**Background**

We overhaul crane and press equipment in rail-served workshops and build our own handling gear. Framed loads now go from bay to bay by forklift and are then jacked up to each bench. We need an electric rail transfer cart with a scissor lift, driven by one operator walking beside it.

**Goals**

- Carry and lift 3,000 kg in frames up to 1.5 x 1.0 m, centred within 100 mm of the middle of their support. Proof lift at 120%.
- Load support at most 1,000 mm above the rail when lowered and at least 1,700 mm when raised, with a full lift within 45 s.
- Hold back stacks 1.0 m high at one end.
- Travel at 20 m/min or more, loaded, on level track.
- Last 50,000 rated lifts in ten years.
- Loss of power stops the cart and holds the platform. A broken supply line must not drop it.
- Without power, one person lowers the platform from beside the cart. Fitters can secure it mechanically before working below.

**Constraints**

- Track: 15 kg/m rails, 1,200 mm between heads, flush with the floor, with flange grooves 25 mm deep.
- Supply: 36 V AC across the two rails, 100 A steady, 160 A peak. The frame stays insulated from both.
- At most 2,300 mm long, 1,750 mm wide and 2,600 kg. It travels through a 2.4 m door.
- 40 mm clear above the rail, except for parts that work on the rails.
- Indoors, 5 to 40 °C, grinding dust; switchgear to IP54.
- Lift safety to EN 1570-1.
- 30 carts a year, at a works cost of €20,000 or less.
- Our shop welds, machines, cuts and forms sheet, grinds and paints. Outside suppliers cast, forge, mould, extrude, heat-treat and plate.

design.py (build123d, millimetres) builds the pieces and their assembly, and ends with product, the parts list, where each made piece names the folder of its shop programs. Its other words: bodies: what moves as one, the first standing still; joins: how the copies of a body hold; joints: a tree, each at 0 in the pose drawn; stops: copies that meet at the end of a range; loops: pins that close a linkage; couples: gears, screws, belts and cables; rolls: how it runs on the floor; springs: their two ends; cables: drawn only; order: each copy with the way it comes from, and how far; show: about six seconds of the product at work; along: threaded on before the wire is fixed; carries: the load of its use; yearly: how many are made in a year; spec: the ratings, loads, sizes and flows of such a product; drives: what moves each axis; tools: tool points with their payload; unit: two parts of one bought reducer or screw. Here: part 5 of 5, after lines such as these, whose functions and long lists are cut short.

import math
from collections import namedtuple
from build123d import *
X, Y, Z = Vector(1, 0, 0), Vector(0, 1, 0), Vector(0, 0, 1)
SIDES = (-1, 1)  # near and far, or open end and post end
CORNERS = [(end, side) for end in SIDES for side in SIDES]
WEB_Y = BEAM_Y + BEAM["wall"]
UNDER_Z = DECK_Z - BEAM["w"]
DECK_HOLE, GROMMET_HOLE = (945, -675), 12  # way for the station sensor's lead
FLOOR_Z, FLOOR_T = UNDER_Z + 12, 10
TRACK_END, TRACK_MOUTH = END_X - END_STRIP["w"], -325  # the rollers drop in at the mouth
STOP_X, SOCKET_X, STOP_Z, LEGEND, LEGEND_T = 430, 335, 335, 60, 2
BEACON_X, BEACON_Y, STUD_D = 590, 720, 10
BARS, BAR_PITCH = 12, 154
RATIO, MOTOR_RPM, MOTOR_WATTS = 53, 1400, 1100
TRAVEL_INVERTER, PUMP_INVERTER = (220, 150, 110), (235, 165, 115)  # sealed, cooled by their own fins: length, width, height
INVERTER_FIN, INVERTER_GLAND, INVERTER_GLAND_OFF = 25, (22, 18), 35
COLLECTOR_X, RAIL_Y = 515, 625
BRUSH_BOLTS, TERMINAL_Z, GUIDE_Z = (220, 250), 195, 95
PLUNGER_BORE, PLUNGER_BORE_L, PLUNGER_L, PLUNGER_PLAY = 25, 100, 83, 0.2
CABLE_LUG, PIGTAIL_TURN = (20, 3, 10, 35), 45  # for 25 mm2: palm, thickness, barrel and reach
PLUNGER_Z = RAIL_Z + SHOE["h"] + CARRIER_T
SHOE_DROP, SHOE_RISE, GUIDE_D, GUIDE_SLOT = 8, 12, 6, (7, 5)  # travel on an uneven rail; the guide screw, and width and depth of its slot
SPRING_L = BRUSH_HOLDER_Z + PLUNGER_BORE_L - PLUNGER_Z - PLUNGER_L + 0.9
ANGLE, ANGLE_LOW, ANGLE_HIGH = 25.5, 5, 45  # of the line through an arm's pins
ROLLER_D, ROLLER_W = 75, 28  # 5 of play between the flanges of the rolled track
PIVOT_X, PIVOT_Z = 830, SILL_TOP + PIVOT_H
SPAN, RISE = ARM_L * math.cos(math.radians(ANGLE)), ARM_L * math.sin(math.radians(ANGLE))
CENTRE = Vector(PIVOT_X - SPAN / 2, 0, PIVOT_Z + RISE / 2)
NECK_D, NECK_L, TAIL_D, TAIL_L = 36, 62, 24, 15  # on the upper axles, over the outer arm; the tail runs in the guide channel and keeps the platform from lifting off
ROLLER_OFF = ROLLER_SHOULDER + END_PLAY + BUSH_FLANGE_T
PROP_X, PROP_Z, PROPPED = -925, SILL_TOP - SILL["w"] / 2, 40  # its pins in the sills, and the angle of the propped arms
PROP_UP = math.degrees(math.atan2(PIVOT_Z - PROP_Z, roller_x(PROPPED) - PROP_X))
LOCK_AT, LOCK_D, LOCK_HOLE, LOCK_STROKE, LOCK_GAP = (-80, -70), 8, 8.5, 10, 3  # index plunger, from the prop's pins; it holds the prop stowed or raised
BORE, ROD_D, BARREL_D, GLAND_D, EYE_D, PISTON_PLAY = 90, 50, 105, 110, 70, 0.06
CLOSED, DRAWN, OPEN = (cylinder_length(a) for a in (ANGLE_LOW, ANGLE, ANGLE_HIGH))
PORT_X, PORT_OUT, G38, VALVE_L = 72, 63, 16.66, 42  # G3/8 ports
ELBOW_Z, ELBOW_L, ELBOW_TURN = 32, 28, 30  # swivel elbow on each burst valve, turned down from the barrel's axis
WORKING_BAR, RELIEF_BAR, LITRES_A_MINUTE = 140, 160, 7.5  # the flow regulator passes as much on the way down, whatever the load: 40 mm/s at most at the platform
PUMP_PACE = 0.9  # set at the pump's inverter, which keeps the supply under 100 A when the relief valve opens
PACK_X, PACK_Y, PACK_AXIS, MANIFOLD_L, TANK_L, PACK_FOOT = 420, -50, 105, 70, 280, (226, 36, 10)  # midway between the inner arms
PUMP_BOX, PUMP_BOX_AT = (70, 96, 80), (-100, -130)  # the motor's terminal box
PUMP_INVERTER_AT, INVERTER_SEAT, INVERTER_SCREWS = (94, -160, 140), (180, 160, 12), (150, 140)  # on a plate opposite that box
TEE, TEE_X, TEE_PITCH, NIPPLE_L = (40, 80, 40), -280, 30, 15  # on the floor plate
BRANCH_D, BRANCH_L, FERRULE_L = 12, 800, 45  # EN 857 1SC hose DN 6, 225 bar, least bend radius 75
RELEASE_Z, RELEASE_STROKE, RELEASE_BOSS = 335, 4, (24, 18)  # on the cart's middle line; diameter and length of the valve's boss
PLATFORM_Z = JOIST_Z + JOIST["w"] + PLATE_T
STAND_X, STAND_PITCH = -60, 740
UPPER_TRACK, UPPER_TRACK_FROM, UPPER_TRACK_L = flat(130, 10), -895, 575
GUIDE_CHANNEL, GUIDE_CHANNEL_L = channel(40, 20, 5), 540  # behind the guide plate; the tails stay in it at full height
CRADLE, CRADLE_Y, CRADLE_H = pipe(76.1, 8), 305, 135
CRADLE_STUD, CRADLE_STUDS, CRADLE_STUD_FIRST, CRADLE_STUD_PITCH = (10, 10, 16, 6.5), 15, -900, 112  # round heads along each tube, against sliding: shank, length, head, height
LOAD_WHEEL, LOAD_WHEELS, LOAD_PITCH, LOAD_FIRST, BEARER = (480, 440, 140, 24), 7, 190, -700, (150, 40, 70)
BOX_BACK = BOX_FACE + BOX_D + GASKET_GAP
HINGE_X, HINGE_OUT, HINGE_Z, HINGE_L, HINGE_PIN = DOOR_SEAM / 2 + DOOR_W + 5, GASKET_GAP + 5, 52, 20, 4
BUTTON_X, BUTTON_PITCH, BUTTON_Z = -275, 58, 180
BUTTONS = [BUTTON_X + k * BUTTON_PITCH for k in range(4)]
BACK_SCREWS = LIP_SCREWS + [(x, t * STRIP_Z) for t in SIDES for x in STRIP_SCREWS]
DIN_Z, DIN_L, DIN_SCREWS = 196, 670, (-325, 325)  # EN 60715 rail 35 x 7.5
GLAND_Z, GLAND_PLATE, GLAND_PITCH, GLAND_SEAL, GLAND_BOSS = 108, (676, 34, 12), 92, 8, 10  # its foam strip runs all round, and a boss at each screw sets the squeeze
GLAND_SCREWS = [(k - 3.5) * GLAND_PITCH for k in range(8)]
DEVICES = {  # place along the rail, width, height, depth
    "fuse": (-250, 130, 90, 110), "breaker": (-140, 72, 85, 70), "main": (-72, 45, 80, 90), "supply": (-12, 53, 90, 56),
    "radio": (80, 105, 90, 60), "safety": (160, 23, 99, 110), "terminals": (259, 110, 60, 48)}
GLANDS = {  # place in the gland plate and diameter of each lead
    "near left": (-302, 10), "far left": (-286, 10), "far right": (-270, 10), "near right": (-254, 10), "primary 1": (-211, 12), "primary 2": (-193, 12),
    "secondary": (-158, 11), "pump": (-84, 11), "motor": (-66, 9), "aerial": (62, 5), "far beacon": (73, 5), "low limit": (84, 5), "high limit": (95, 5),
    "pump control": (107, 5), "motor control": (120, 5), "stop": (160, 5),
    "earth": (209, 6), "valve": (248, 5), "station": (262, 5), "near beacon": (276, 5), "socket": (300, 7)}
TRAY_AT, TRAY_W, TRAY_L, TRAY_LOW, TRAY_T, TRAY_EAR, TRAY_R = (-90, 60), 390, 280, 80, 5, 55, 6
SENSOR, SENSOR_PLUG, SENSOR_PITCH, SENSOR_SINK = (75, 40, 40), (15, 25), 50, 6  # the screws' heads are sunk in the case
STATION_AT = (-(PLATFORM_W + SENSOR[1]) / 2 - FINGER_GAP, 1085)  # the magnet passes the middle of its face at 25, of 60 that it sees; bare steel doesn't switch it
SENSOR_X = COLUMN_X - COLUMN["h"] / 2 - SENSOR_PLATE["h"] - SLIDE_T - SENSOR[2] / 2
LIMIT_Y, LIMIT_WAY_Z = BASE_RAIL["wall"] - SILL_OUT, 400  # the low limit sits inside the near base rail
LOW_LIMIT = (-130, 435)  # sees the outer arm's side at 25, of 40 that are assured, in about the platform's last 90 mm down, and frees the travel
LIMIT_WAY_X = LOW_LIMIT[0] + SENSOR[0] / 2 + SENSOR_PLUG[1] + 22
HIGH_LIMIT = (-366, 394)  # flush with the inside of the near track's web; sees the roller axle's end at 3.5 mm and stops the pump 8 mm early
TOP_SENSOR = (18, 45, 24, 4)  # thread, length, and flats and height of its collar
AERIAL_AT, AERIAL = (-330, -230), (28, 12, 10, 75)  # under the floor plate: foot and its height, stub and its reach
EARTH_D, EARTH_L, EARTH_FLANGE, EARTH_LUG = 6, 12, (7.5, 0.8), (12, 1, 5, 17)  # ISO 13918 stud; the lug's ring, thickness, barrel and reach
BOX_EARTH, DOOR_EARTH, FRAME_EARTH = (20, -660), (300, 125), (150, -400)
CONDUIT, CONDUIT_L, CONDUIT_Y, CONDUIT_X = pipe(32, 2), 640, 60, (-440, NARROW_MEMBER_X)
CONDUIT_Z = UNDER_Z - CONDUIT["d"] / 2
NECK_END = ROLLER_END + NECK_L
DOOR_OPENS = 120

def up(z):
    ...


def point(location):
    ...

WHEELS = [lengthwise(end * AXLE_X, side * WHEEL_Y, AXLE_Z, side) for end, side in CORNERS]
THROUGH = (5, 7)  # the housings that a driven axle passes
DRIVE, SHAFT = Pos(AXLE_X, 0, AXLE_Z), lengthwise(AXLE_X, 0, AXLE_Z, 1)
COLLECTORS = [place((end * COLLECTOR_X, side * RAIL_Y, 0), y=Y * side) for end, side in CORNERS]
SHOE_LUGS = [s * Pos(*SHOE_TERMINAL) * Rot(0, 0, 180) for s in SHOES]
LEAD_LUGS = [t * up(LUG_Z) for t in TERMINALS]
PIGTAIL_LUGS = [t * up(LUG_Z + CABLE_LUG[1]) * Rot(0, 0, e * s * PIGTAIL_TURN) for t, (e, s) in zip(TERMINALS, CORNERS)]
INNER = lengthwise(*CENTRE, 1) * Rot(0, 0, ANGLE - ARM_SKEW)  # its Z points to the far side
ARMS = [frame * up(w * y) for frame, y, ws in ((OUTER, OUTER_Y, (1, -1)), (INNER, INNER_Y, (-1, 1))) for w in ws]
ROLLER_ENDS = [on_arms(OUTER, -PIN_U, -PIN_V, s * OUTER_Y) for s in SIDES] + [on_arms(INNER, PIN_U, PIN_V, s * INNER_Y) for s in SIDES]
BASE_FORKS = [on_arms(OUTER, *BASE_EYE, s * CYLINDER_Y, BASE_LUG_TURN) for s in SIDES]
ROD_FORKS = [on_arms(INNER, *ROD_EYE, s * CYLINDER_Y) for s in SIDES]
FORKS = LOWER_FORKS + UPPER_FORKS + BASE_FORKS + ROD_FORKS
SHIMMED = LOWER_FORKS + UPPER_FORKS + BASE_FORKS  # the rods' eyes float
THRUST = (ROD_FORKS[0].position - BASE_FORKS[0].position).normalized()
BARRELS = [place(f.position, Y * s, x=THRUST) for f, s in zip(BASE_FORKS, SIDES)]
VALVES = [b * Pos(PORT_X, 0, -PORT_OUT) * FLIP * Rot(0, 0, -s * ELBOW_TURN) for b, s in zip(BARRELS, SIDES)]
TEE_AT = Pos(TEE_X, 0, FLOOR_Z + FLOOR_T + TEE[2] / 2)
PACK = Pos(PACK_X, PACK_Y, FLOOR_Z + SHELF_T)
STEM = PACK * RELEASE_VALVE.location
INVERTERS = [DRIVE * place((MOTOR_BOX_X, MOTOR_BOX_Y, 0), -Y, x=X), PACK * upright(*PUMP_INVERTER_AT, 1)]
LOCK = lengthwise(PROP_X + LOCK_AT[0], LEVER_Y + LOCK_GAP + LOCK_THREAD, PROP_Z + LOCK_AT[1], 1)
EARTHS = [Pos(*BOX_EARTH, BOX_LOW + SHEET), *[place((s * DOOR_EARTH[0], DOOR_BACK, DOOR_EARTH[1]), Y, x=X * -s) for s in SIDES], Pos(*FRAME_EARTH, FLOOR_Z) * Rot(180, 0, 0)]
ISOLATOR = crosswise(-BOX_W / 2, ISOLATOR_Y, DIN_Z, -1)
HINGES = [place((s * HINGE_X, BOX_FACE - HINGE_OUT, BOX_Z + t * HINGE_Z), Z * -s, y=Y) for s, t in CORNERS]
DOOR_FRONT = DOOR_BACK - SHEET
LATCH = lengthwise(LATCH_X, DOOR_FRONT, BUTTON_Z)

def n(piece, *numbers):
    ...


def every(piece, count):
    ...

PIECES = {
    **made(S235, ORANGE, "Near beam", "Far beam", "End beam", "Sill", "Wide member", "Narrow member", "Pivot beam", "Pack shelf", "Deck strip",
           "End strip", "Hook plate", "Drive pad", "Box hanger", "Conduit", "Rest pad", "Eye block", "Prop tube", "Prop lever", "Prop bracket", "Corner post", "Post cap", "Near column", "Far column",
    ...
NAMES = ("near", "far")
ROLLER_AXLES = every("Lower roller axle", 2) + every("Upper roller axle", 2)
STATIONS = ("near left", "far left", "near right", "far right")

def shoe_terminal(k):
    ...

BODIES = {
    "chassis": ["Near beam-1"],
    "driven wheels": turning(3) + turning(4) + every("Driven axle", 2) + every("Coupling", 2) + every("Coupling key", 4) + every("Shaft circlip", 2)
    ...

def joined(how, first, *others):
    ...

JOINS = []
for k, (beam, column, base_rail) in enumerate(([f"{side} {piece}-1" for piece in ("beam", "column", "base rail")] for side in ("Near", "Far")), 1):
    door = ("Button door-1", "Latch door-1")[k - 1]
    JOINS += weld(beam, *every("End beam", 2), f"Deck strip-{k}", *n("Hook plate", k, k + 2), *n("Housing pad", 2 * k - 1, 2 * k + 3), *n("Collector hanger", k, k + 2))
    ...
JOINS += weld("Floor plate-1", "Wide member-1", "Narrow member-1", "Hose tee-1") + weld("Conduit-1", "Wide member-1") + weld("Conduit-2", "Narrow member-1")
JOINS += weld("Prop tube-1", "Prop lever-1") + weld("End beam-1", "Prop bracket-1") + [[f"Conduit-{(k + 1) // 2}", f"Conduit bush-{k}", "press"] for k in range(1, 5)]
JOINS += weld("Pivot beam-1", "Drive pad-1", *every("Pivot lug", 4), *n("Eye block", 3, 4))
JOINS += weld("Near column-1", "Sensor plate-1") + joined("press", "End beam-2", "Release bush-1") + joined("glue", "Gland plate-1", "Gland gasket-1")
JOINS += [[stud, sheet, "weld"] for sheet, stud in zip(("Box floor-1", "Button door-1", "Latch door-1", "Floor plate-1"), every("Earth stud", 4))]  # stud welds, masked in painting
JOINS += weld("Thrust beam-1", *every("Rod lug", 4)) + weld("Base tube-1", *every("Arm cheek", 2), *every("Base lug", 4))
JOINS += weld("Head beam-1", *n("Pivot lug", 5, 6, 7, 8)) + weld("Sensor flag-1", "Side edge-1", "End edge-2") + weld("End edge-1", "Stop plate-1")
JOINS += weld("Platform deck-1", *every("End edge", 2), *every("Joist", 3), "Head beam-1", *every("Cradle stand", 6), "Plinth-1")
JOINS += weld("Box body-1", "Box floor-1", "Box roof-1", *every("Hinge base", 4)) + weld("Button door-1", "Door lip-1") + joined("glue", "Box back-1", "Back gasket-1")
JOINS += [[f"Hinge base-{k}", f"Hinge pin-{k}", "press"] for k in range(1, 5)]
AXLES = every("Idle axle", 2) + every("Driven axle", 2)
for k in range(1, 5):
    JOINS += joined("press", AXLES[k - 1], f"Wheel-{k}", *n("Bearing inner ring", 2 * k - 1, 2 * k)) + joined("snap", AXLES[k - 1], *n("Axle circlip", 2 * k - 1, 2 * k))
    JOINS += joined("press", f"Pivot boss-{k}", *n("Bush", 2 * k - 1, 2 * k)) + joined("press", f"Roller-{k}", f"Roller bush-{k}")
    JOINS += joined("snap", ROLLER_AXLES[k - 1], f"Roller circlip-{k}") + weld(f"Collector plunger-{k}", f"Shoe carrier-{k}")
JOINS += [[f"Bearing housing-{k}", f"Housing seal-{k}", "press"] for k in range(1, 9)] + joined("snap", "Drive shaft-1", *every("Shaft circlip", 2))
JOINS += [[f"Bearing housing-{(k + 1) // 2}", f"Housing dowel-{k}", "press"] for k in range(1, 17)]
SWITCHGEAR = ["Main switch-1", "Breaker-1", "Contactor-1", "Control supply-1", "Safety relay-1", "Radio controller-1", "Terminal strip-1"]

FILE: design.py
JOINS += joined("snap", "DIN rail-1", *SWITCHGEAR) + joined("snap", "Deck strip-1", "Grommet-1") + joined("snap", "Near base rail-1", "Grommet-2")
JOINS += joined("rests", "Load frame-1", *every("Cradle tube", 2)) + [[wheel, "Load frame-1", "rests"] for wheel in every("Load wheel", LOAD_WHEELS)]


def hinge(name, on, moves, at, axis, **more):
    return {"name": name, "type": "hinge", "on": on, "moves": moves, "at": list(at), "axis": list(axis), **more}


SWING, STROKE = [ANGLE_LOW - ANGLE, ANGLE_HIGH - ANGLE], [CLOSED - DRAWN, OPEN - DRAWN]
LIFTS = ("lift", "far lift")
JOINTS = [
    hinge("travel", "chassis", "driven wheels", DRIVE.position, Y),
    hinge("motor", "chassis", "rotor", DRIVE.position, X),
    *[hinge(f"{s} idler", "chassis", f"{s} idle wheel", w.position, Y) for s, w in zip(NAMES, WHEELS)],
    hinge("lower pivot", "chassis", "inner arms", (PIVOT_X, 0, PIVOT_Z), Y, range=SWING),
    hinge("centre pivot", "inner arms", "outer arms", CENTRE, -Y, range=[2 * a for a in SWING]),
    hinge("upper pivot", "outer arms", "platform", (PIVOT_X, 0, PIVOT_Z + RISE), Y, range=SWING),
    *[hinge(f"roller {k}", "outer arms" if k < 3 else "inner arms", f"roller {k}", (r * up(ROLLER_OFF + ROLLER_W / 2)).position, Y) for k, r in enumerate(ROLLER_ENDS, 1)],
    *[hinge(f"{s} cylinder pivot", "outer arms", f"{s} barrel", f.position, Y) for s, f in zip(NAMES, BASE_FORKS)],
    *[{"name": name, "type": "slide", "on": f"{s} barrel", "moves": f"{s} rod", "at": point(f), "axis": list(THRUST), "range": STROKE} for name, s, f in zip(LIFTS, NAMES, ROD_FORKS)],
    *[{"name": f"{s} shoe", "type": "slide", "on": "chassis", "moves": f"{s} shoe", "at": point(c * up(GUIDE_Z)), "axis": list(Z), "range": [-SHOE_DROP, SHOE_RISE], "holds_by": "load"}  # the rail holds it against its spring
      for s, c in zip(STATIONS, COLLECTORS)],
    {"name": "prop lock", "type": "slide", "on": "chassis", "moves": "prop lock", "at": point(LOCK), "axis": list(Y), "range": [0, LOCK_STROKE], "holds_by": ["Prop lock body-1", "Prop lock pin-1"]},
    {"name": "release", "type": "slide", "on": "chassis", "moves": "release", "at": point(STEM * up(RELEASE_BOSS[1] / 2)), "axis": list(X), "range": [0, RELEASE_STROKE],
     "holds_by": ["Pump manifold-1", "Release stem-1"]},  # the valve's own spring shuts it
    hinge("prop", "chassis", "prop", (PROP_X, 0, PROP_Z), -Y, range=[0, PROP_UP], after={"lift": STROKE[1], "prop lock": LOCK_STROKE}, holds_by=["Prop lever-1", "Prop lock pin-1"]),
    hinge("button door", "chassis", "button door", HINGES[0].position, -Z, range=[0, DOOR_OPENS], after={"latch": 90, "latch door": DOOR_OPENS}, holds_by=["Door lip-1", "Latch door-1"]),
    hinge("latch door", "chassis", "latch door", HINGES[2].position, Z, range=[0, DOOR_OPENS], after={"latch": 90}),
    hinge("latch", "latch door", "latch", LATCH.position, Y, holds_by=["Latch housing-1", "Latch spindle-1"]),  # its stops at 0 and 90 degrees are inside the unit
    hinge("isolator", "chassis", "isolator", ISOLATOR.position, X, holds_by=["Isolator plate-1", "Isolator handle-1"]),  # its stops are inside the unit too
]
LOOPS = [
    {"between": ["chassis", "roller 1"], "type": "slot", "at": point(ROLLER_ENDS[0] * up(ROLLER_OFF + ROLLER_W / 2)), "axis": list(Y), "along": list(X)},
    {"between": ["platform", "inner arms"], "type": "slot", "at": point(ROLLER_ENDS[2] * up(NECK_END + TAIL_L / 2)), "axis": list(Y), "along": list(X)},
    *[{"between": [f"{s} rod", "inner arms"], "at": point(f), "axis": list(Y)} for s, f in zip(NAMES, ROD_FORKS)],
]
STOPS = [
    *[{"joint": name, "at": STROKE[0], "between": [f"Arm-{k}", f"Rest pad-{k}"]} for k, name in enumerate(LIFTS, 1)],
    *[{"joint": name, "at": STROKE[1], "between": [f"Cylinder rod-{k}", f"Cylinder barrel-{k}"]} for k, name in enumerate(LIFTS, 1)],
    *[{"joint": f"{s} shoe", "at": at, "between": [f"Collector plunger-{k}", f"Guide screw-{k}"]} for k, s in enumerate(STATIONS, 1) for at in (-SHOE_DROP, SHOE_RISE)],
    *[{"joint": "prop", "at": at, "between": ["Prop lever-1", "End beam-1"]} for at in (0, PROP_UP)],
    *[{"joint": "prop lock", "at": at, "between": ["Prop lock pin-1", "Prop lock body-1"]} for at in (0, LOCK_STROKE)],
    *[{"joint": "release", "at": at, "between": ["Release stem-1", "Pump manifold-1"]} for at in (0, RELEASE_STROKE)],
]


# ---------------------------------------------------------------- Order of assembly
def put(names, way=None, travel=300):
    step = {"put": [names] if isinstance(names, str) else names}
    return step if way is None else step | {"from": list(way), "travel": travel}


def group(name, *steps):
    return {"group": name, "steps": list(steps)}


def axis_of(location, local=Z):
    return (location * Pos(local)).position - location.position


def both_sides(piece, count=1, first=1, sign=1, travel=300):
    """The near copies from the near side, then the far ones from the far side."""
    return [put(n(piece, *range(first + count * k, first + count * (k + 1))), Y * s * sign, travel) for k, s in enumerate(SIDES)]


def wheel_unit(w):
    out = Y * CORNERS[w - 1][1]
    steps, body = [], [put(AXLES[w - 1]), put(f"Wheel key-{w}", Z, 60), put(f"Wheel-{w}", out, 200)]
    for h, way in ((2 * w - 1, out), (2 * w, -out)):
        steps.append(group(f"housing {h}", put(f"Bearing housing-{h}"), put(f"Housing seal-{h}", -way, 40), put(n("Housing dowel", 2 * h - 1, 2 * h), Z, 60)))
        body += [put(f"@housing {h}", way, 400), put([f"Bearing inner ring-{h}", f"Bearing outer ring-{h}"], way, 400), put(f"Axle circlip-{h}", way, 400)]
        if h - 1 in THROUGH:
            k = THROUGH.index(h - 1) + 1
            steps.append(group(f"through cap {k}", put(f"Through cap-{k}"), put(f"Cap seal-{k}", way, 40)))
            body += [put(f"@through cap {k}", way, 400), put(f"Coupling key-{k + 2}", Z, 200)]
        else:
            k = h - (h - 1 > THROUGH[0])
            body += [put(f"Bearing cap-{k}", way, 100), put(f"Cap nipple-{k}", way, 40)]
        body.append(put(n("Cap screw", *range(4 * h - 3, 4 * h + 1)), way, 300))
    return steps + [group(f"wheel unit {w}", *body, put(n("Insulating plate", 2 * w - 1, 2 * w), Z, 150))]


def collector_unit(k):
    end, side = CORNERS[k - 1]
    return [
        group(f"shoe {k}", put(f"Shoe carrier-{k}"), put(f"Collector plunger-{k}", Z, 40), put(f"Collector shoe-{k}", -Z, 40), put(n("Shoe bolt", 2 * k - 1, 2 * k), Z, 120),
              *[put(name, Z, 120) for name in shoe_terminal(k)]),
        group(f"collector {k}", put(f"Collector holder-{k}"), put(f"Collector spring-{k}", -Z, 150), put(f"@shoe {k}", -Z, 150), put(f"Guide screw-{k}", Y * side, 40),
              put(f"Terminal washer-{k}", Y * side, 40), put(f"Terminal bolt-{k}", Y * side, 100),
              *[put(name, Y * -side, 50) for name in (f"Terminal washer-{k + 4}", f"Terminal back nut-{k}", *n("Terminal lug", k, k + 4), f"Terminal spring washer-{k}", f"Terminal nut-{k}")]),
        put(f"@collector {k}", -Z), *[put(n(piece, 2 * k - 1, 2 * k), X * -end, 100) for piece in ("Collector washer", "Collector bolt")],
        group(f"sweeper {k}", put(f"Sweeper arm-{k}"), put(f"Sweeper blade-{k}", -Z, 150), put(f"Blade bolt-{k}", Y * side, 100), put(f"Blade nut-{k}", Y * -side, 40)),
        put(f"@sweeper {k}", -Z, 400), put(n("Sweeper bolt", 2 * k - 1, 2 * k), X * -end, 80)]


def arm_unit(a):
    k, out = (a - 1) % 2 + 1, Y * SIDES[(a - 1) % 2]
    bosses = [f"Pivot boss-{k + 2}", f"Outer centre boss-{k}"] if a < 3 else [f"Pivot boss-{k}", f"Inner centre boss-{k}"]
    nose = axis_of(ARMS[a - 1], Vector(1, -1, 0).normalized())
    return group(f"arm {a}", put(f"Arm-{a}"), put(bosses + [ROLLER_AXLES[a - 1]], out, 150), put(f"Arm cap-{2 * a - 1}", nose, 150), put(f"Arm cap-{2 * a}", -nose, 150))


def running_gear(pivots, rollers):
    """Bushes into the bosses, rollers onto their axles."""
    steps = []
    for p, r, s in zip(pivots, rollers, SIDES):
        steps += [put(f"Bush-{2 * p - 1}", Y * s, 80), put(f"Bush-{2 * p}", Y * -s, 80),
                  *[put(name, Y * s, 150) for name in (f"@roller {r}", f"Roller washer-{r}", f"Roller circlip-{r}")]]
    return steps


def pin_in(k):
    out = Y * SIDES[(k - 1) % 2]
    way_in = {"put": [f"@pin {k}"], "path": [list(-135 * out), [0, 0, -60], [400, 0, 0]]} if k in (3, 4) else put(f"@pin {k}", -out, 135)
    shims = [put(n("Shim", 2 * k - 1, 2 * k), Z if k < 3 else -Z, 200)] * (k <= len(SHIMMED))
    return [*shims, group(f"pin {k}", put(f"Pivot pin-{k}"), put(f"Grease nipple-{k}", out, 30), put(f"Keeper-{k}", axis_of(FORKS[k - 1], -X), 40)),
            way_in, put(n("Keeper bolt", 2 * k - 1, 2 * k), -out, 40)]


def fence_unit(k):
    return group(f"fence {k}", put(f"Fence rail-{2 * k - 1}"), put(n("Fence bar", *range(BARS * (k - 1) + 1, BARS * k + 1)), Z, 60), put(f"Fence rail-{2 * k}", Z, 60),
                 put(f"Fence stile-{2 * k - 1}", -X, 60), put(f"Fence stile-{2 * k}", X, 60))


ORDER = [
    # the chassis is welded, its pads are faced, drilled and tapped, then it is painted
    put("Sill-1"), put(["Wide member-1", "Narrow member-1", "Pivot beam-1"], Y, 100), put("Sill-2", Y, 100), put(["Floor plate-1", "Pack shelf-1"], Z),
    put("End beam-1", -X, 100), put("End beam-2", X, 100), put(every("Lower track", 2), Z), put(["Near base rail-1", "Far base rail-1"], Z),
    put("Near beam-1", -Y, 150), put("Far beam-1", Y, 150), put(every("Deck strip", 2), Z), put(every("End strip", 2), Z),
    put(n("Hook plate", 1, 3), -Y, 100), put(n("Hook plate", 2, 4), Y, 100),
    put(every("Housing pad", 8) + ["Drive pad-1"] + every("Box hanger", 2) + every("Collector hanger", 4) + every("Conduit", 2) + ["Earth stud-4", "Prop bracket-1"], -Z),
    *[{"put": n("Pad bolt", *range(4 * k - 3, 4 * k + 1)), "path": [[0, 0, 40], [0, 100 * s, 0]]} for k, s in enumerate(SIDES, 1)],
    put(every("Pivot lug", 4) + every("Rest pad", 2) + every("Eye block", 4) + ["Hose tee-1"], Z),
    put(every("Corner post", 2) + ["Near column-1", "Far column-1"], Z), put("Cross rail-1", X, 150), put(every("Post cap", 2) + every("Column cap", 2), Z),
    put("Sensor plate-1", -X, 100),
    # what hangs under it
    put(["Earth lug-4", "Aerial-1"], -Z), put("Earth nut-4", -Z),
    {"put": ["Top sensor-1"], "path": [[0, -30, 0], [-75, 0, 0], [0, 0, -400]]},
    group("prop", put("Prop tube-1"), put("Prop lever-1", Y, 400), *both_sides("Prop", travel=40)), put("@prop", -Z),
    *[{"put": [name], "path": [[0, way, 0], [0, 0, -400]]} for k, s in enumerate(SIDES, 1) for name, way in ((f"Prop pin-{k}", -110 * s), (f"Prop clip-{k}", 20 * s))],
    put(["Prop lock body-1", "Prop lock pin-1"], Y, 60),
    *[{"put": n("Conduit bush", k, k + 2), "path": [[0, 30 * s, 0], [0, 0, -300]]} for k, s in enumerate(SIDES, 1)],
    *[step for k in range(1, 5) for step in collector_unit(k)],
    *[step for w in range(1, 5) for step in wheel_unit(w)],
    group("drive shaft", put("Drive shaft-1"), put("Shaft key-1", Z, 40)),
    group("drive set", put(["Reducer case-1", "Reducer output-1", "Motor stator-1", "Motor rotor-1", "Motor brake-1", "Fan cowl-1", "Inverter-1"]), put("@drive shaft", -Y, 450),
          *both_sides("Shaft circlip"), put(n("Coupling key", 1, 2), Z, 150), *both_sides("Coupling", travel=150), put("@wheel unit 3", -Y, 150), put("@wheel unit 4", Y, 150)),
    put("@drive set", -Z, 450), put(every("Drive bolt", 4), -Z), put("@wheel unit 1", -Z, 450), put("@wheel unit 2", -Z, 450),
    put(every("Insulating bush", 16), -Z), put(every("Housing washer", 16), -Z), put(every("Housing spring washer", 16), -Z), put(every("Housing bolt", 16), -Z),
    group("transformer", put("Transformer tray-1"), put("Transformer-1", Z), put(every("Transformer bolt", 4), -Z), put(every("Transformer nut", 4), Z)),
    put("@transformer", -Z, 350), put(every("Tray bolt", 4), -Z),
    group("stop", put("Legend plate-1"), put("Stop button-1", -Y, 60), put("Panel nut-5", Y, 60)), put("@stop", -Y, 120), put(every("Legend bolt", 2), -Y, 120),
    put("Pendant socket-1", -Y, 120), {"put": ["Panel nut-6"], "path": [[0, 45, 0], [0, 0, -400]]},
    group("cable entry", put("Gland plate-1"), put("Gland gasket-1", -Y, 40)),
    group("switchgear", put("Box back-1"), put("Back gasket-1", -Y, 40), put("DIN rail-1", -Y, 40), put(every("Rail screw", 2), -Y, 40), *[put(device, -Y, 40) for device in SWITCHGEAR],
          put("@cable entry", Y, 40), put(every("Gland screw", len(GLAND_SCREWS)), Y, 40)),
    group("button door", put("Button door-1"), put(["Door lip-1", "Earth stud-2"], Y, 40), put(n("Hinge leaf", 1, 2), -Y, 40), put("Door gasket-1", Y, 40)),
    group("latch door", put("Latch door-1"), put("Earth stud-3", Y, 40), put(n("Hinge leaf", 3, 4), -Y, 40), put("Door gasket-2", Y, 40)),
    group("control box", put("Box body-1"), put("Box floor-1", -Z, 40), put("Earth stud-1", Z, 40), put("Box roof-1", Z, 40), put(every("Box strip", 2), Y, 40),
          put(every("Hinge base", 4), -Y, 40), *[{"put": [f"@{door} door"], "path": [[-3.2 * s, -2.3, 0], [0, -60, 0]]} for door, s in zip(("button", "latch"), SIDES)],
          {"put": every("Hinge pin", 4), "path": [[0, 0, 2 * HINGE_L + 2], [0, -60, 0]]},
          *[{"put": [f"Earth {piece}-1"], "path": [[0, 0, 30], [0, 300, 0]]} for piece in ("lug", "nut")], put(n("Earth lug", 2, 3), Y), put(n("Earth nut", 2, 3), Y),
          put(every("Push button", 2) + ["Power lamp-1", "Fault lamp-1"], -Y, 80), put(every("Panel nut", 4), Y), put(["Latch housing-1", "Latch spindle-1"], -Y, 60),
          put("Latch nut-1", Y), put("Latch cam-1", Y), put("Latch screw-1", Y), put("@switchgear", Y), put(every("Box screw", len(BACK_SCREWS)), Y, 40),
          put(["Isolator plate-1", "Isolator handle-1"], -X, 100), put(every("Isolator screw", 2), -X, 60)),
    put("@control box", -Z, 350), put(every("Box bolt", 4), -Z),
    put("Pendant holder-1", -Y, 100), put(every("Holder bolt", 2), -Y, 150), put(every("Beacon", 2), -Z), put("Grommet-1", Z, 60),
    put(["Pump manifold-1", "Release stem-1", "Pump motor-1", "Pump inverter-1", "Oil tank-1"], Z), put(every("Pack bolt", 6), Z), put(every("Inverter screw", 4), X, 120),
    put("Release bush-1", X, 100), put("Release nut-1", Z), put("Release rod-1", X, 600), put("Release nut-2", X, 100), put("Release knob-1", X, 100),
    # the scissor; each frame is welded in a jig, and its bosses are then bored in line
    *[arm_unit(a) for a in range(1, 5)],
    *[group(f"roller {k}", put(f"Roller-{k}"), put(f"Roller bush-{k}", Y * -SIDES[(k - 1) % 2], 60)) for k in range(1, 5)],
    group("outer frame", put("Base tube-1"), put(every("Base lug", 4), axis_of(BASE_FORKS[0], X), 100), *both_sides("Arm cheek", travel=60),
          put("@arm 1", -Y, 100), put("@arm 2", Y, 100), *both_sides("Centre bush", sign=-1, travel=120), *running_gear((3, 4), (1, 2))),
    group("inner frame", put("Thrust beam-1"), put("@arm 3", -Y, 100), put(every("Cross tube", 2), Y, 100), put("@arm 4", Y, 100),
          put(every("Rod lug", 4), axis_of(INNER, Vector(1, 1, 0).normalized()), 200), *running_gear((1, 2), (3, 4))),
    {"put": ["@outer frame"], "path": [[TRACK_MOUTH + 50 - (PIVOT_X - SPAN), 0, 0], [0, 0, 1200]]},
    put("@inner frame", Z, 1200), *pin_in(1), *pin_in(2),
    put(every("Centre shim", 2), Z), *both_sides("Centre pin"), *both_sides("Grease nipple", first=9),
    *[{"put": [f"End plate-{k}"], "path": [[0, -20 * s, 0], [150, 0, 0], [0, 0, 1200]]} for k, s in enumerate(SIDES, 1)], *both_sides("Centre pin screw", 2, sign=-1, travel=150),
    *[group(f"cylinder {k}", put([f"Cylinder barrel-{k}", f"Cylinder rod-{k}"]), put(f"Burst valve-{k}", Y * -s, 40)) for k, s in enumerate(SIDES, 1)],
    *[put(f"@cylinder {k}", Vector(1, 0, 4).normalized(), 1200) for k in (1, 2)], *[step for k in (5, 6, 7, 8) for step in pin_in(k)],
    put(every("Eye bolt", 4), Z, 80), *[put(names, -X, 100) for names in ("Sensor slide-1", every("Slide washer", 2), every("Slide bolt", 2), "Sensor-1", n("Sensor screw", 1, 2))],
    *[{"put": names, "path": [[0, 400, 0], [-100, 0, 0], [0, 0, 1200]]} for names in (["Grommet-2"], ["Low sensor-1"], n("Sensor screw", 3, 4))],
    # the platform with its cradle, then the fences
    *[group(f"mast {k}", put(f"Mast rim-{k}"), put(f"Mast web-{k}", -Y, 100)) for k in (1, 2)],
    group("platform", put("Side edge-1"), put(every("Joist", 3) + ["Head beam-1"], Y, 100), put(every("Stringer", 4) + every("Short stringer", 2), Z, 150),
          put("End edge-1", -X, 150), put("End edge-2", X, 150), put("Side edge-2", Y, 150), put("Platform deck-1", Z, 100),
          put(every("Upper track", 2) + n("Pivot lug", 5, 6, 7, 8) + ["Sensor flag-1"], -Z, 150), put(every("Guide plate", 2), -Z, 150), put(every("Guide channel", 2), -Z, 150),
          put(every("Cradle stand", 6) + ["Plinth-1"], Z, 150), *both_sides("Plinth cheek", travel=100), put("@mast 1", Z, 200), put("@mast 2", Z, 200),
          put(every("Cradle tube", 2), -X, 2000), put(every("Cradle stud", 2 * CRADLE_STUDS), Z, 40), put("Stop plate-1", -X, 100),
          put("Magnet-1", -Y, 60), put("Magnet screw-1", -Y, 60)),
    {"put": ["@platform"], "path": [[PIVOT_X - SPAN - UPPER_TRACK_FROM - GUIDE_CHANNEL_L - 2 * TAIL_D, 0, 0], [0, 0, 600]]}, *pin_in(3), *pin_in(4),
    fence_unit(1), fence_unit(2), put("@fence 1", -Y, 150), put("@fence 2", Y, 150), *both_sides("Fence bolt", 6, travel=120),

    put("Load frame-1", Z, 1200), put(every("Load wheel", LOAD_WHEELS), Z, 1200),
]


# ---------------------------------------------------------------- Leads and hoses
def lead(d, corners, body="chassis", finish="black rubber"):
    """A lead through straight runs, each corner bent to three and a half diameters or more."""
    spots = [Vector(c) for c in corners]
    ways = [(b - a).normalized() for a, b in zip(spots, spots[1:])]
    marks = [(spots[0], ways[0])]
    for spot, before, after in zip(spots[1:], ways, ways[1:]):
        back = 3.5 * d * math.tan(math.radians(before.get_angle(after)) / 2)
        marks += [(spot - before * back, before), (spot + after * back, after)]
    marks.append((spots[-1], ways[-1]))
    marks = [m for m, last in zip(marks, [None, *marks]) if not last or (m[0] - last[0]).length > 2]
    return {"d": d, "finish": finish, "through": [[body, list(p), list(w)] for p, w in marks]}


def from_box(name, device, lane, *onward):
    """From a device's lower terminals through the gland plate to a lane behind the box, and on."""
    x, d = GLANDS[name]
    inside = BOX_BACK - 3.5 * d - 6
    return lead(d, [(x, inside, DIN_Z - DEVICES[device][2] / 2), (x, inside, GLAND_Z), (x, lane, GLAND_Z), *[(x if p[0] is None else p[0], *p[1:]) for p in onward]])


def jumper(a, b, d=4, rise=0, off=0):
    """Between the front terminals of two devices."""
    ends = [(DEVICES[k][0] + off, BOX_BACK - DEVICES[k][3] + 8, DIN_Z + DEVICES[k][2] / 4 + 4 + rise) for k in (a, b)]
    front = BOX_BACK - max(v[3] for v in DEVICES.values() if min(e[0] for e in ends) - 40 < v[0] < max(e[0] for e in ends) + 40) - 14
    return lead(d, [ends[0], (ends[0][0], front, ends[0][2]), (ends[1][0], front, ends[1][2]), ends[1]], finish="blue plastic")


def gland_tip(k, way):
    """Where a lead enters an inverter."""
    length, _, high = (TRAVEL_INVERTER, PUMP_INVERTER)[k]
    return (INVERTERS[k] * Pos(-length / 2 - INVERTER_GLAND[1], way * INVERTER_GLAND_OFF, (high - INVERTER_FIN) / 2)).position


def hose(d, *marks):
    return {"d": d, "finish": "black rubber", "through": [[body, list(at), list(way)] for body, at, way in marks]}


def branch_hose(name, s, valve):
    """From the tee to a cylinder in a loop that rolls along the floor plate as the cylinder's foot slides; only its ends are held."""
    start, end, way = (TEE_AT * Pos(TEE[0] / 2 + NIPPLE_L, s * TEE_PITCH / 2, 0)).position, (valve * Pos(ELBOW_L, 0, ELBOW_Z)).position, axis_of(valve, X)
    free = end + way * FERRULE_L
    upper = Vector(0, free.Y, free.Z + BRANCH_D)
    radius = (upper - Vector(0, start.Y, start.Z)).length / 2
    turn = (BRANCH_L - math.pi * radius + start.X + end.X) / 2
    low, high = Vector(turn, start.Y, start.Z), upper + X * turn
    return hose(BRANCH_D, ("chassis", start, X), ("chassis", start + X * FERRULE_L, X), ("chassis", (low + high) / 2 + X * radius, (high - low).normalized()),
                (f"{name} barrel", high - X * radius, -X), (f"{name} barrel", free, -way), (f"{name} barrel", end, -way))


LUG_MOUTH = Pos(CABLE_LUG[3], 0, CABLE_LUG[2] / 2)
TERMINAL_Y, TERMINAL_X, DROP_X = (LEAD_LUGS[3] * LUG_MOUTH).position.Y, COLLECTOR_X - CABLE_LUG[3], 440
MOTOR_IN, MOTOR_SIGNAL, PUMP_IN, PUMP_SIGNAL = gland_tip(0, -1), gland_tip(0, 1), gland_tip(1, 1), gland_tip(1, -1)
TRANSFORMER_AT = (TRAY_AT[1] - 130, TRAY_LOW + TRAY_T + 135)
PLUG_END = SENSOR[0] / 2 + SENSOR_PLUG[1]
BUTTON_BACK, BEAM_BACK, BEACON_IN, RADIO_X = DOOR_FRONT + 36, -WEB_Y + 36, BEACON_Y - 25, DEVICES["radio"][0]
LIMIT_MID, TERMINALS_Y, EARTH_GREEN = LIMIT_Y + SENSOR[2] / 2, BOX_BACK - DEVICES["terminals"][3] + 8, "#7fb02a plastic"
LUG_ENDS = [(e * Pos(EARTH_LUG[3], 0, EARTH_FLANGE[1] + EARTH_LUG[2] / 2)).position for e in EARTHS]
PUMP_BOX_TOP = (PACK * Pos(*PUMP_BOX_AT, PACK_AXIS + PUMP_BOX[2] / 2)).position
FEED_IN = (TEE_AT * Pos(0, TEE[1] / 2 + NIPPLE_L, 0)).position
PORT = (PACK * Pos(-75, MANIFOLD_L / 2, PACK_AXIS)).position
# Supply: 36 V AC, 77 A in a rated lift, 97 A at the relief valve, 140 A peak; from the two rails through four shoes, their pigtails, with a lug at each end,
#   and 25 mm2 leads to the fused main switch, and by 35 mm2 leads to the transformer. Both motors start on their inverters' ramps, so neither draws a starting current.
# 230 V AC, 20 A: transformer, breaker, main contactor; from there the travel inverter (3 x 1.5 mm2; motor 4.6 A, 9 A peak, and its brake coil) and the pump
#   inverter (3 x 2.5 mm2; motor 8.5 A a phase, limited to 12 A). Each has a control lead from the radio controller, which interlocks travel and lift.
# 24 V DC, 2.5 A: control supply, safety relay, radio controller and terminal strip; on the strip end the lowering valve (0.9 A), the near beacon, the pendant socket
#   and the station sensor; the far beacon, the two limit sensors, the aerial, the door's buttons and its lamps end on the radio controller.
# Earth: one pole of the 230 V winding is tied from the breaker's supply side to the terminal strip's earth ways, and so are the frame, the box and both doors,
#   each by its own stud, and the transformer and both motors by a core of their leads. The rails stay apart from the frame.
# The stop button's two contacts end on the safety relay. One output of that holds the main contactor, the other feeds the valve's 24 V to the strip, and the radio
#   controller only switches the valve's return: when it drops, the brake sets, the pump stops and the lowering valve shuts.
# Oil: the feed hose lies still. The ends of each 800 mm branch hose are 455 apart at most, and its loop has a radius of 79 (lowered) to 137 (raised).
# The doors' leads hang in loops inside the box, and stay slack with the doors wide open
# The cart moves only while a key of the hand control is held; that control is left out, as are the ties that hold the leads to the frame
CABLES = [
    from_box("near left", "fuse", -440, (None, -440, TERMINAL_Z), (-DROP_X, -440, TERMINAL_Z), (-DROP_X, -TERMINAL_Y, TERMINAL_Z), (-TERMINAL_X, -TERMINAL_Y, TERMINAL_Z)),
    from_box("near right", "fuse", -425, (None, -425, TERMINAL_Z), (DROP_X, -425, TERMINAL_Z), (DROP_X, -TERMINAL_Y, TERMINAL_Z), (TERMINAL_X, -TERMINAL_Y, TERMINAL_Z)),
    from_box("far left", "fuse", -360, (None, -360, CONDUIT_Z), (CONDUIT_X[0] - 4, -360, CONDUIT_Z), (CONDUIT_X[0] - 4, TERMINAL_Y, CONDUIT_Z - 1),
             (CONDUIT_X[0] - 4, TERMINAL_Y, TERMINAL_Z), (-TERMINAL_X, TERMINAL_Y, TERMINAL_Z)),
    from_box("far right", "fuse", -345, (None, -345, CONDUIT_Z), (CONDUIT_X[1], -345, CONDUIT_Z), (CONDUIT_X[1], 440, CONDUIT_Z), (DROP_X, 440, TERMINAL_Z),
             (DROP_X, TERMINAL_Y, TERMINAL_Z), (TERMINAL_X, TERMINAL_Y, TERMINAL_Z)),
    *[from_box(name, device, -170, (None, -170, TRANSFORMER_AT[1]), (None, *TRANSFORMER_AT)) for name, device in (("primary 1", "fuse"), ("primary 2", "fuse"), ("secondary", "breaker"))],
    from_box("motor", "main", -290, (None, -290, MOTOR_IN.Z), (370, -290, MOTOR_IN.Z), (370, MOTOR_IN.Y, MOTOR_IN.Z), list(MOTOR_IN)),
    from_box("motor control", "radio", -275, (None, -275, MOTOR_SIGNAL.Z), (385, -275, MOTOR_SIGNAL.Z), (385, MOTOR_SIGNAL.Y, MOTOR_SIGNAL.Z), list(MOTOR_SIGNAL)),
    from_box("pump", "main", -312, (None, -312, 220), (380, -312, 220), (460, -330, 265), (PUMP_IN.X, -330, 265), (PUMP_IN.X, PUMP_IN.Y, 265), list(PUMP_IN)),
    from_box("pump control", "radio", -299, (None, -299, 250), (500, -299, 250), (500, -260, 270), (500, PUMP_SIGNAL.Y, 270), (PUMP_SIGNAL.X, PUMP_SIGNAL.Y, 270), list(PUMP_SIGNAL)),
    lead(9, [PUMP_BOX_TOP, PUMP_BOX_TOP + 55 * Z, (INVERTERS[1].position.X - INVERTER_SEAT[2], PUMP_BOX_TOP.Y, PUMP_BOX_TOP.Z + 55)]),
    from_box("valve", "terminals", -260, (None, -260, 235), (283, -260, 235), (283, PACK_Y - 40, 235), (283, PACK_Y - 40, PORT.Z + 105), (PACK_X, PACK_Y - 40, PORT.Z + 105),
             (PACK_X, PACK_Y + 3, PORT.Z + 105)),
    from_box("stop", "safety", -462, (None, -462, 242), (STOP_X, -462, 242), (STOP_X, -620, 242), (STOP_X, -620, STOP_Z), (STOP_X, BEAM_BACK - LEGEND_T, STOP_Z)),
    from_box("socket", "terminals", -452, (None, -452, 254), (420, -452, 254), (420, -600, 254), (420, -600, STOP_Z), (SOCKET_X, -600, STOP_Z), (SOCKET_X, BEAM_BACK, STOP_Z)),
    from_box("station", "terminals", -442, (None, -442, 230), (452, -442, 230), (452, DECK_HOLE[1], 230), (452, DECK_HOLE[1], 380), (*DECK_HOLE, 380), (*DECK_HOLE, 920),
             (SENSOR_X, STATION_AT[0], 1000), (SENSOR_X, STATION_AT[0], STATION_AT[1] - PLUG_END)),
    from_box("near beacon", "terminals", -434, (None, -434, 218), (460, -434, 218), (460, -672, 218), (460, -672, 315), (BEACON_X, -672, 315), (BEACON_X, -672, UNDER_Z - 6), (BEACON_X, -BEACON_IN, UNDER_Z - 6)),
    from_box("far beacon", "radio", -330, (None, -330, CONDUIT_Z), (CONDUIT_X[0] + 7, -330, CONDUIT_Z), (CONDUIT_X[0] + 7, 672, CONDUIT_Z), (CONDUIT_X[0] + 7, 672, 315),
             (-BEACON_X, 672, 315), (-BEACON_X, 672, UNDER_Z - 6), (-BEACON_X, BEACON_IN, UNDER_Z - 6)),
    from_box("low limit", "radio", -462, (None, -462, 242), (-420, -462, 242), (-420, -630, 242), (-420, -630, LIMIT_WAY_Z - 30), (LIMIT_WAY_X, -630, LIMIT_WAY_Z - 30),
             (LIMIT_WAY_X, -605, LIMIT_WAY_Z), (LIMIT_WAY_X, LIMIT_MID, LIMIT_WAY_Z), (LIMIT_WAY_X, LIMIT_MID, LOW_LIMIT[1]), (LOW_LIMIT[0] + PLUG_END, LIMIT_MID, LOW_LIMIT[1])),
    from_box("high limit", "radio", -452, (None, -452, 254), (-430, -452, 254), (-430, -645, 254), (-430, -645, HIGH_LIMIT[1]), (HIGH_LIMIT[0], -645, HIGH_LIMIT[1]),
             (HIGH_LIMIT[0], LIMIT_Y - TOP_SENSOR[1], HIGH_LIMIT[1])),
    from_box("aerial", "radio", AERIAL_AT[1], (None, AERIAL_AT[1], FLOOR_Z - 5), (AERIAL_AT[0] + AERIAL[0] / 2, AERIAL_AT[1], FLOOR_Z - 5)),
    from_box("earth", "terminals", FRAME_EARTH[1], (None, FRAME_EARTH[1], LUG_ENDS[3].Z), list(LUG_ENDS[3])) | {"finish": EARTH_GREEN},
    lead(3, [LUG_ENDS[0], (70, LUG_ENDS[0].Y, LUG_ENDS[0].Z), (70, -590, LUG_ENDS[0].Z), (255, -590, LUG_ENDS[0].Z), (255, -590, DIN_Z - 18), (255, TERMINALS_Y, DIN_Z - 18)], finish=EARTH_GREEN),
    hose(3, ("button door", LUG_ENDS[1], X), ("button door", LUG_ENDS[1] + (30, 30, 0), Y), ("chassis", (-310, -625, 112), Vector(0, 1, -0.3).normalized()), ("chassis", (-270, -580, 110), X),
         ("chassis", (240, -580, 110), X), ("chassis", (270, -580, 140), Z), ("chassis", (270, TERMINALS_Y, DIN_Z - 18), Y)) | {"finish": EARTH_GREEN},
    hose(3, ("latch door", LUG_ENDS[2], -X), ("latch door", LUG_ENDS[2] + (-30, 30, 0), Y), ("chassis", (335, -635, 100), Y), ("chassis", (310, -600, 90), -X),
         ("chassis", (285, -585, 135), Z), ("chassis", (285, TERMINALS_Y, DIN_Z - 18), Y)) | {"finish": EARTH_GREEN},
    jumper("breaker", "main", 5), jumper("breaker", "supply", 3, 6, -8), jumper("breaker", "terminals", 4, 10, -24) | {"finish": EARTH_GREEN},
    jumper("supply", "safety", 3, 0, 8), jumper("supply", "terminals", 3, 6, 18), jumper("safety", "main", 3, 15, -8), jumper("safety", "radio", 3, 11, 3),
    jumper("safety", "terminals", 3, 9, -3), jumper("radio", "terminals", 5, 2, 34),
    *[lead(3, [(a + 4, BUTTON_BACK, BUTTON_Z), (a + 4, BUTTON_BACK + 14, BUTTON_Z), (b - 4, BUTTON_BACK + 14, BUTTON_Z), (b - 4, BUTTON_BACK, BUTTON_Z)], "button door", "blue plastic")
      for a, b in zip(BUTTONS, BUTTONS[1:])],
    hose(5, ("button door", (BUTTONS[0] - 4, BUTTON_BACK, BUTTON_Z), Y), ("button door", (BUTTONS[0] - 26, BUTTON_BACK + 20, BUTTON_Z - 8), Vector(-1, 0, -1).normalized()),
         ("chassis", (-345, -640, 145), Vector(0, 1, -0.5).normalized()), ("chassis", (-270, -615, 120), X), ("chassis", (RADIO_X - 42, -615, 120), X), ("chassis", (RADIO_X, -615, 145), Z),
         ("chassis", (RADIO_X, BOX_BACK - DEVICES["radio"][3] + 8, DIN_Z - 32), Y)),
    *[hose(7, (f"{name} shoe", (low * LUG_MOUTH).position, axis_of(low, X)), ("chassis", (e * (COLLECTOR_X - 112), s * (RAIL_Y - 12), 88), Vector(0, -0.3 * s, 1).normalized()),
           ("chassis", (high * LUG_MOUTH).position, axis_of(high, -X))) for name, (e, s), low, high in zip(STATIONS, CORNERS, SHOE_LUGS, PIGTAIL_LUGS)],
    hose(17, ("chassis", PORT, -X), ("chassis", PORT - X * FERRULE_L, -X), ("chassis", (140, 140, 400), Vector(-1, 1.3, -0.1).normalized()), ("chassis", (-40, 280, 360), Vector(-1, 0, -0.2).normalized()),
         ("chassis", (TEE_X + 110, 280, 335), Vector(-1, 0, -0.15).normalized()), ("chassis", FEED_IN + Y * 110, -Y), ("chassis", FEED_IN, -Y)),
    *[branch_hose(name, s, v) for name, s, v in zip(NAMES, SIDES, VALVES)],
]

PISTON_AREA = math.pi * BORE ** 2 / 4
TRAVEL_TORQUE = MOTOR_WATTS / (MOTOR_RPM * math.pi / 30) * RATIO * 0.92
PAYLOAD = 3000

product = {
    "name": "Rail transfer cart with scissor lift",
    "yearly": 30,
    "pieces": PIECES,
    "bodies": BODIES,
    "joins": JOINS,
    "joints": JOINTS,
    "loops": LOOPS,
    "stops": STOPS,
    "couples": [{"follows": "motor", "drive": "travel", "ratio": RATIO, "between": ["Motor rotor-1", "Reducer output-1"], "unit": True}],
    "rolls": {"along": [1, 0, 0], "wheels": [["travel", "Wheel-3", "Wheel-4"], ["near idler", "Wheel-1"], ["far idler", "Wheel-2"]], "driven_by": "travel"},
    "springs": [{"copy": f"Collector spring-{k}", "from": ["chassis", point(c * up(PLUNGER_Z + PLUNGER_L + SPRING_L))], "to": [f"{s} shoe", point(c * up(PLUNGER_Z + PLUNGER_L))]}
                for k, (s, c) in enumerate(zip(STATIONS, COLLECTORS), 1)],
    "drives": [
        {"joint": "travel", "by": ["Motor stator-1", "Motor rotor-1"], "rated": round(TRAVEL_TORQUE), "peak": round(1.8 * TRAVEL_TORQUE), "speed": round(6 * MOTOR_RPM / RATIO), "brake": True},
        *[{"joint": name, "by": [f"Cylinder barrel-{k}", f"Cylinder rod-{k}"], "rated": round(PISTON_AREA * WORKING_BAR / 10), "peak": round(PISTON_AREA * RELIEF_BAR / 10),
           "speed": round(PUMP_PACE * LITRES_A_MINUTE * 1e6 / 60 / (2 * PISTON_AREA)), "brake": True} for k, name in enumerate(LIFTS, 1)],  # one pump feeds both, and its check valve is their brake
    ],
    "tools": [{"on": "Cradle tube-1", "at": [STAND_X, 0, PLATFORM_Z + CRADLE_H + CRADLE["d"] / 2], "payload_kg": PAYLOAD}],
    "carries": [{"on": every("Cradle tube", 2), "newtons": round(PAYLOAD * 9.81)}],
    "cables": CABLES,
    "order": ORDER,
    "show": [{"move": {"lift": STROKE[0]}, "seconds": 0.8}, {"move": {"travel": 360}, "seconds": 1.2}, {"move": {"lift": STROKE[1]}, "seconds": 1.6},
             {"move": {"lift": STROKE[0]}, "seconds": 1.2}, {"move": {"travel": 0}, "seconds": 1.2}, {"move": {"lift": 0}, "seconds": 0.8}],  # a full lift takes 40 s
    "spec": {"grams": 2300000, "volts": 36, "watts": 3300,
             "flows": [{"of": "oil", "bar": RELIEF_BAR, "in": point(v * Pos(ELBOW_L - 2, 0, ELBOW_Z)), "out": point(b * Pos(PORT_X + 30, 0, 0)), "bore": 6} for v, b in zip(VALVES, BARRELS)]},
}
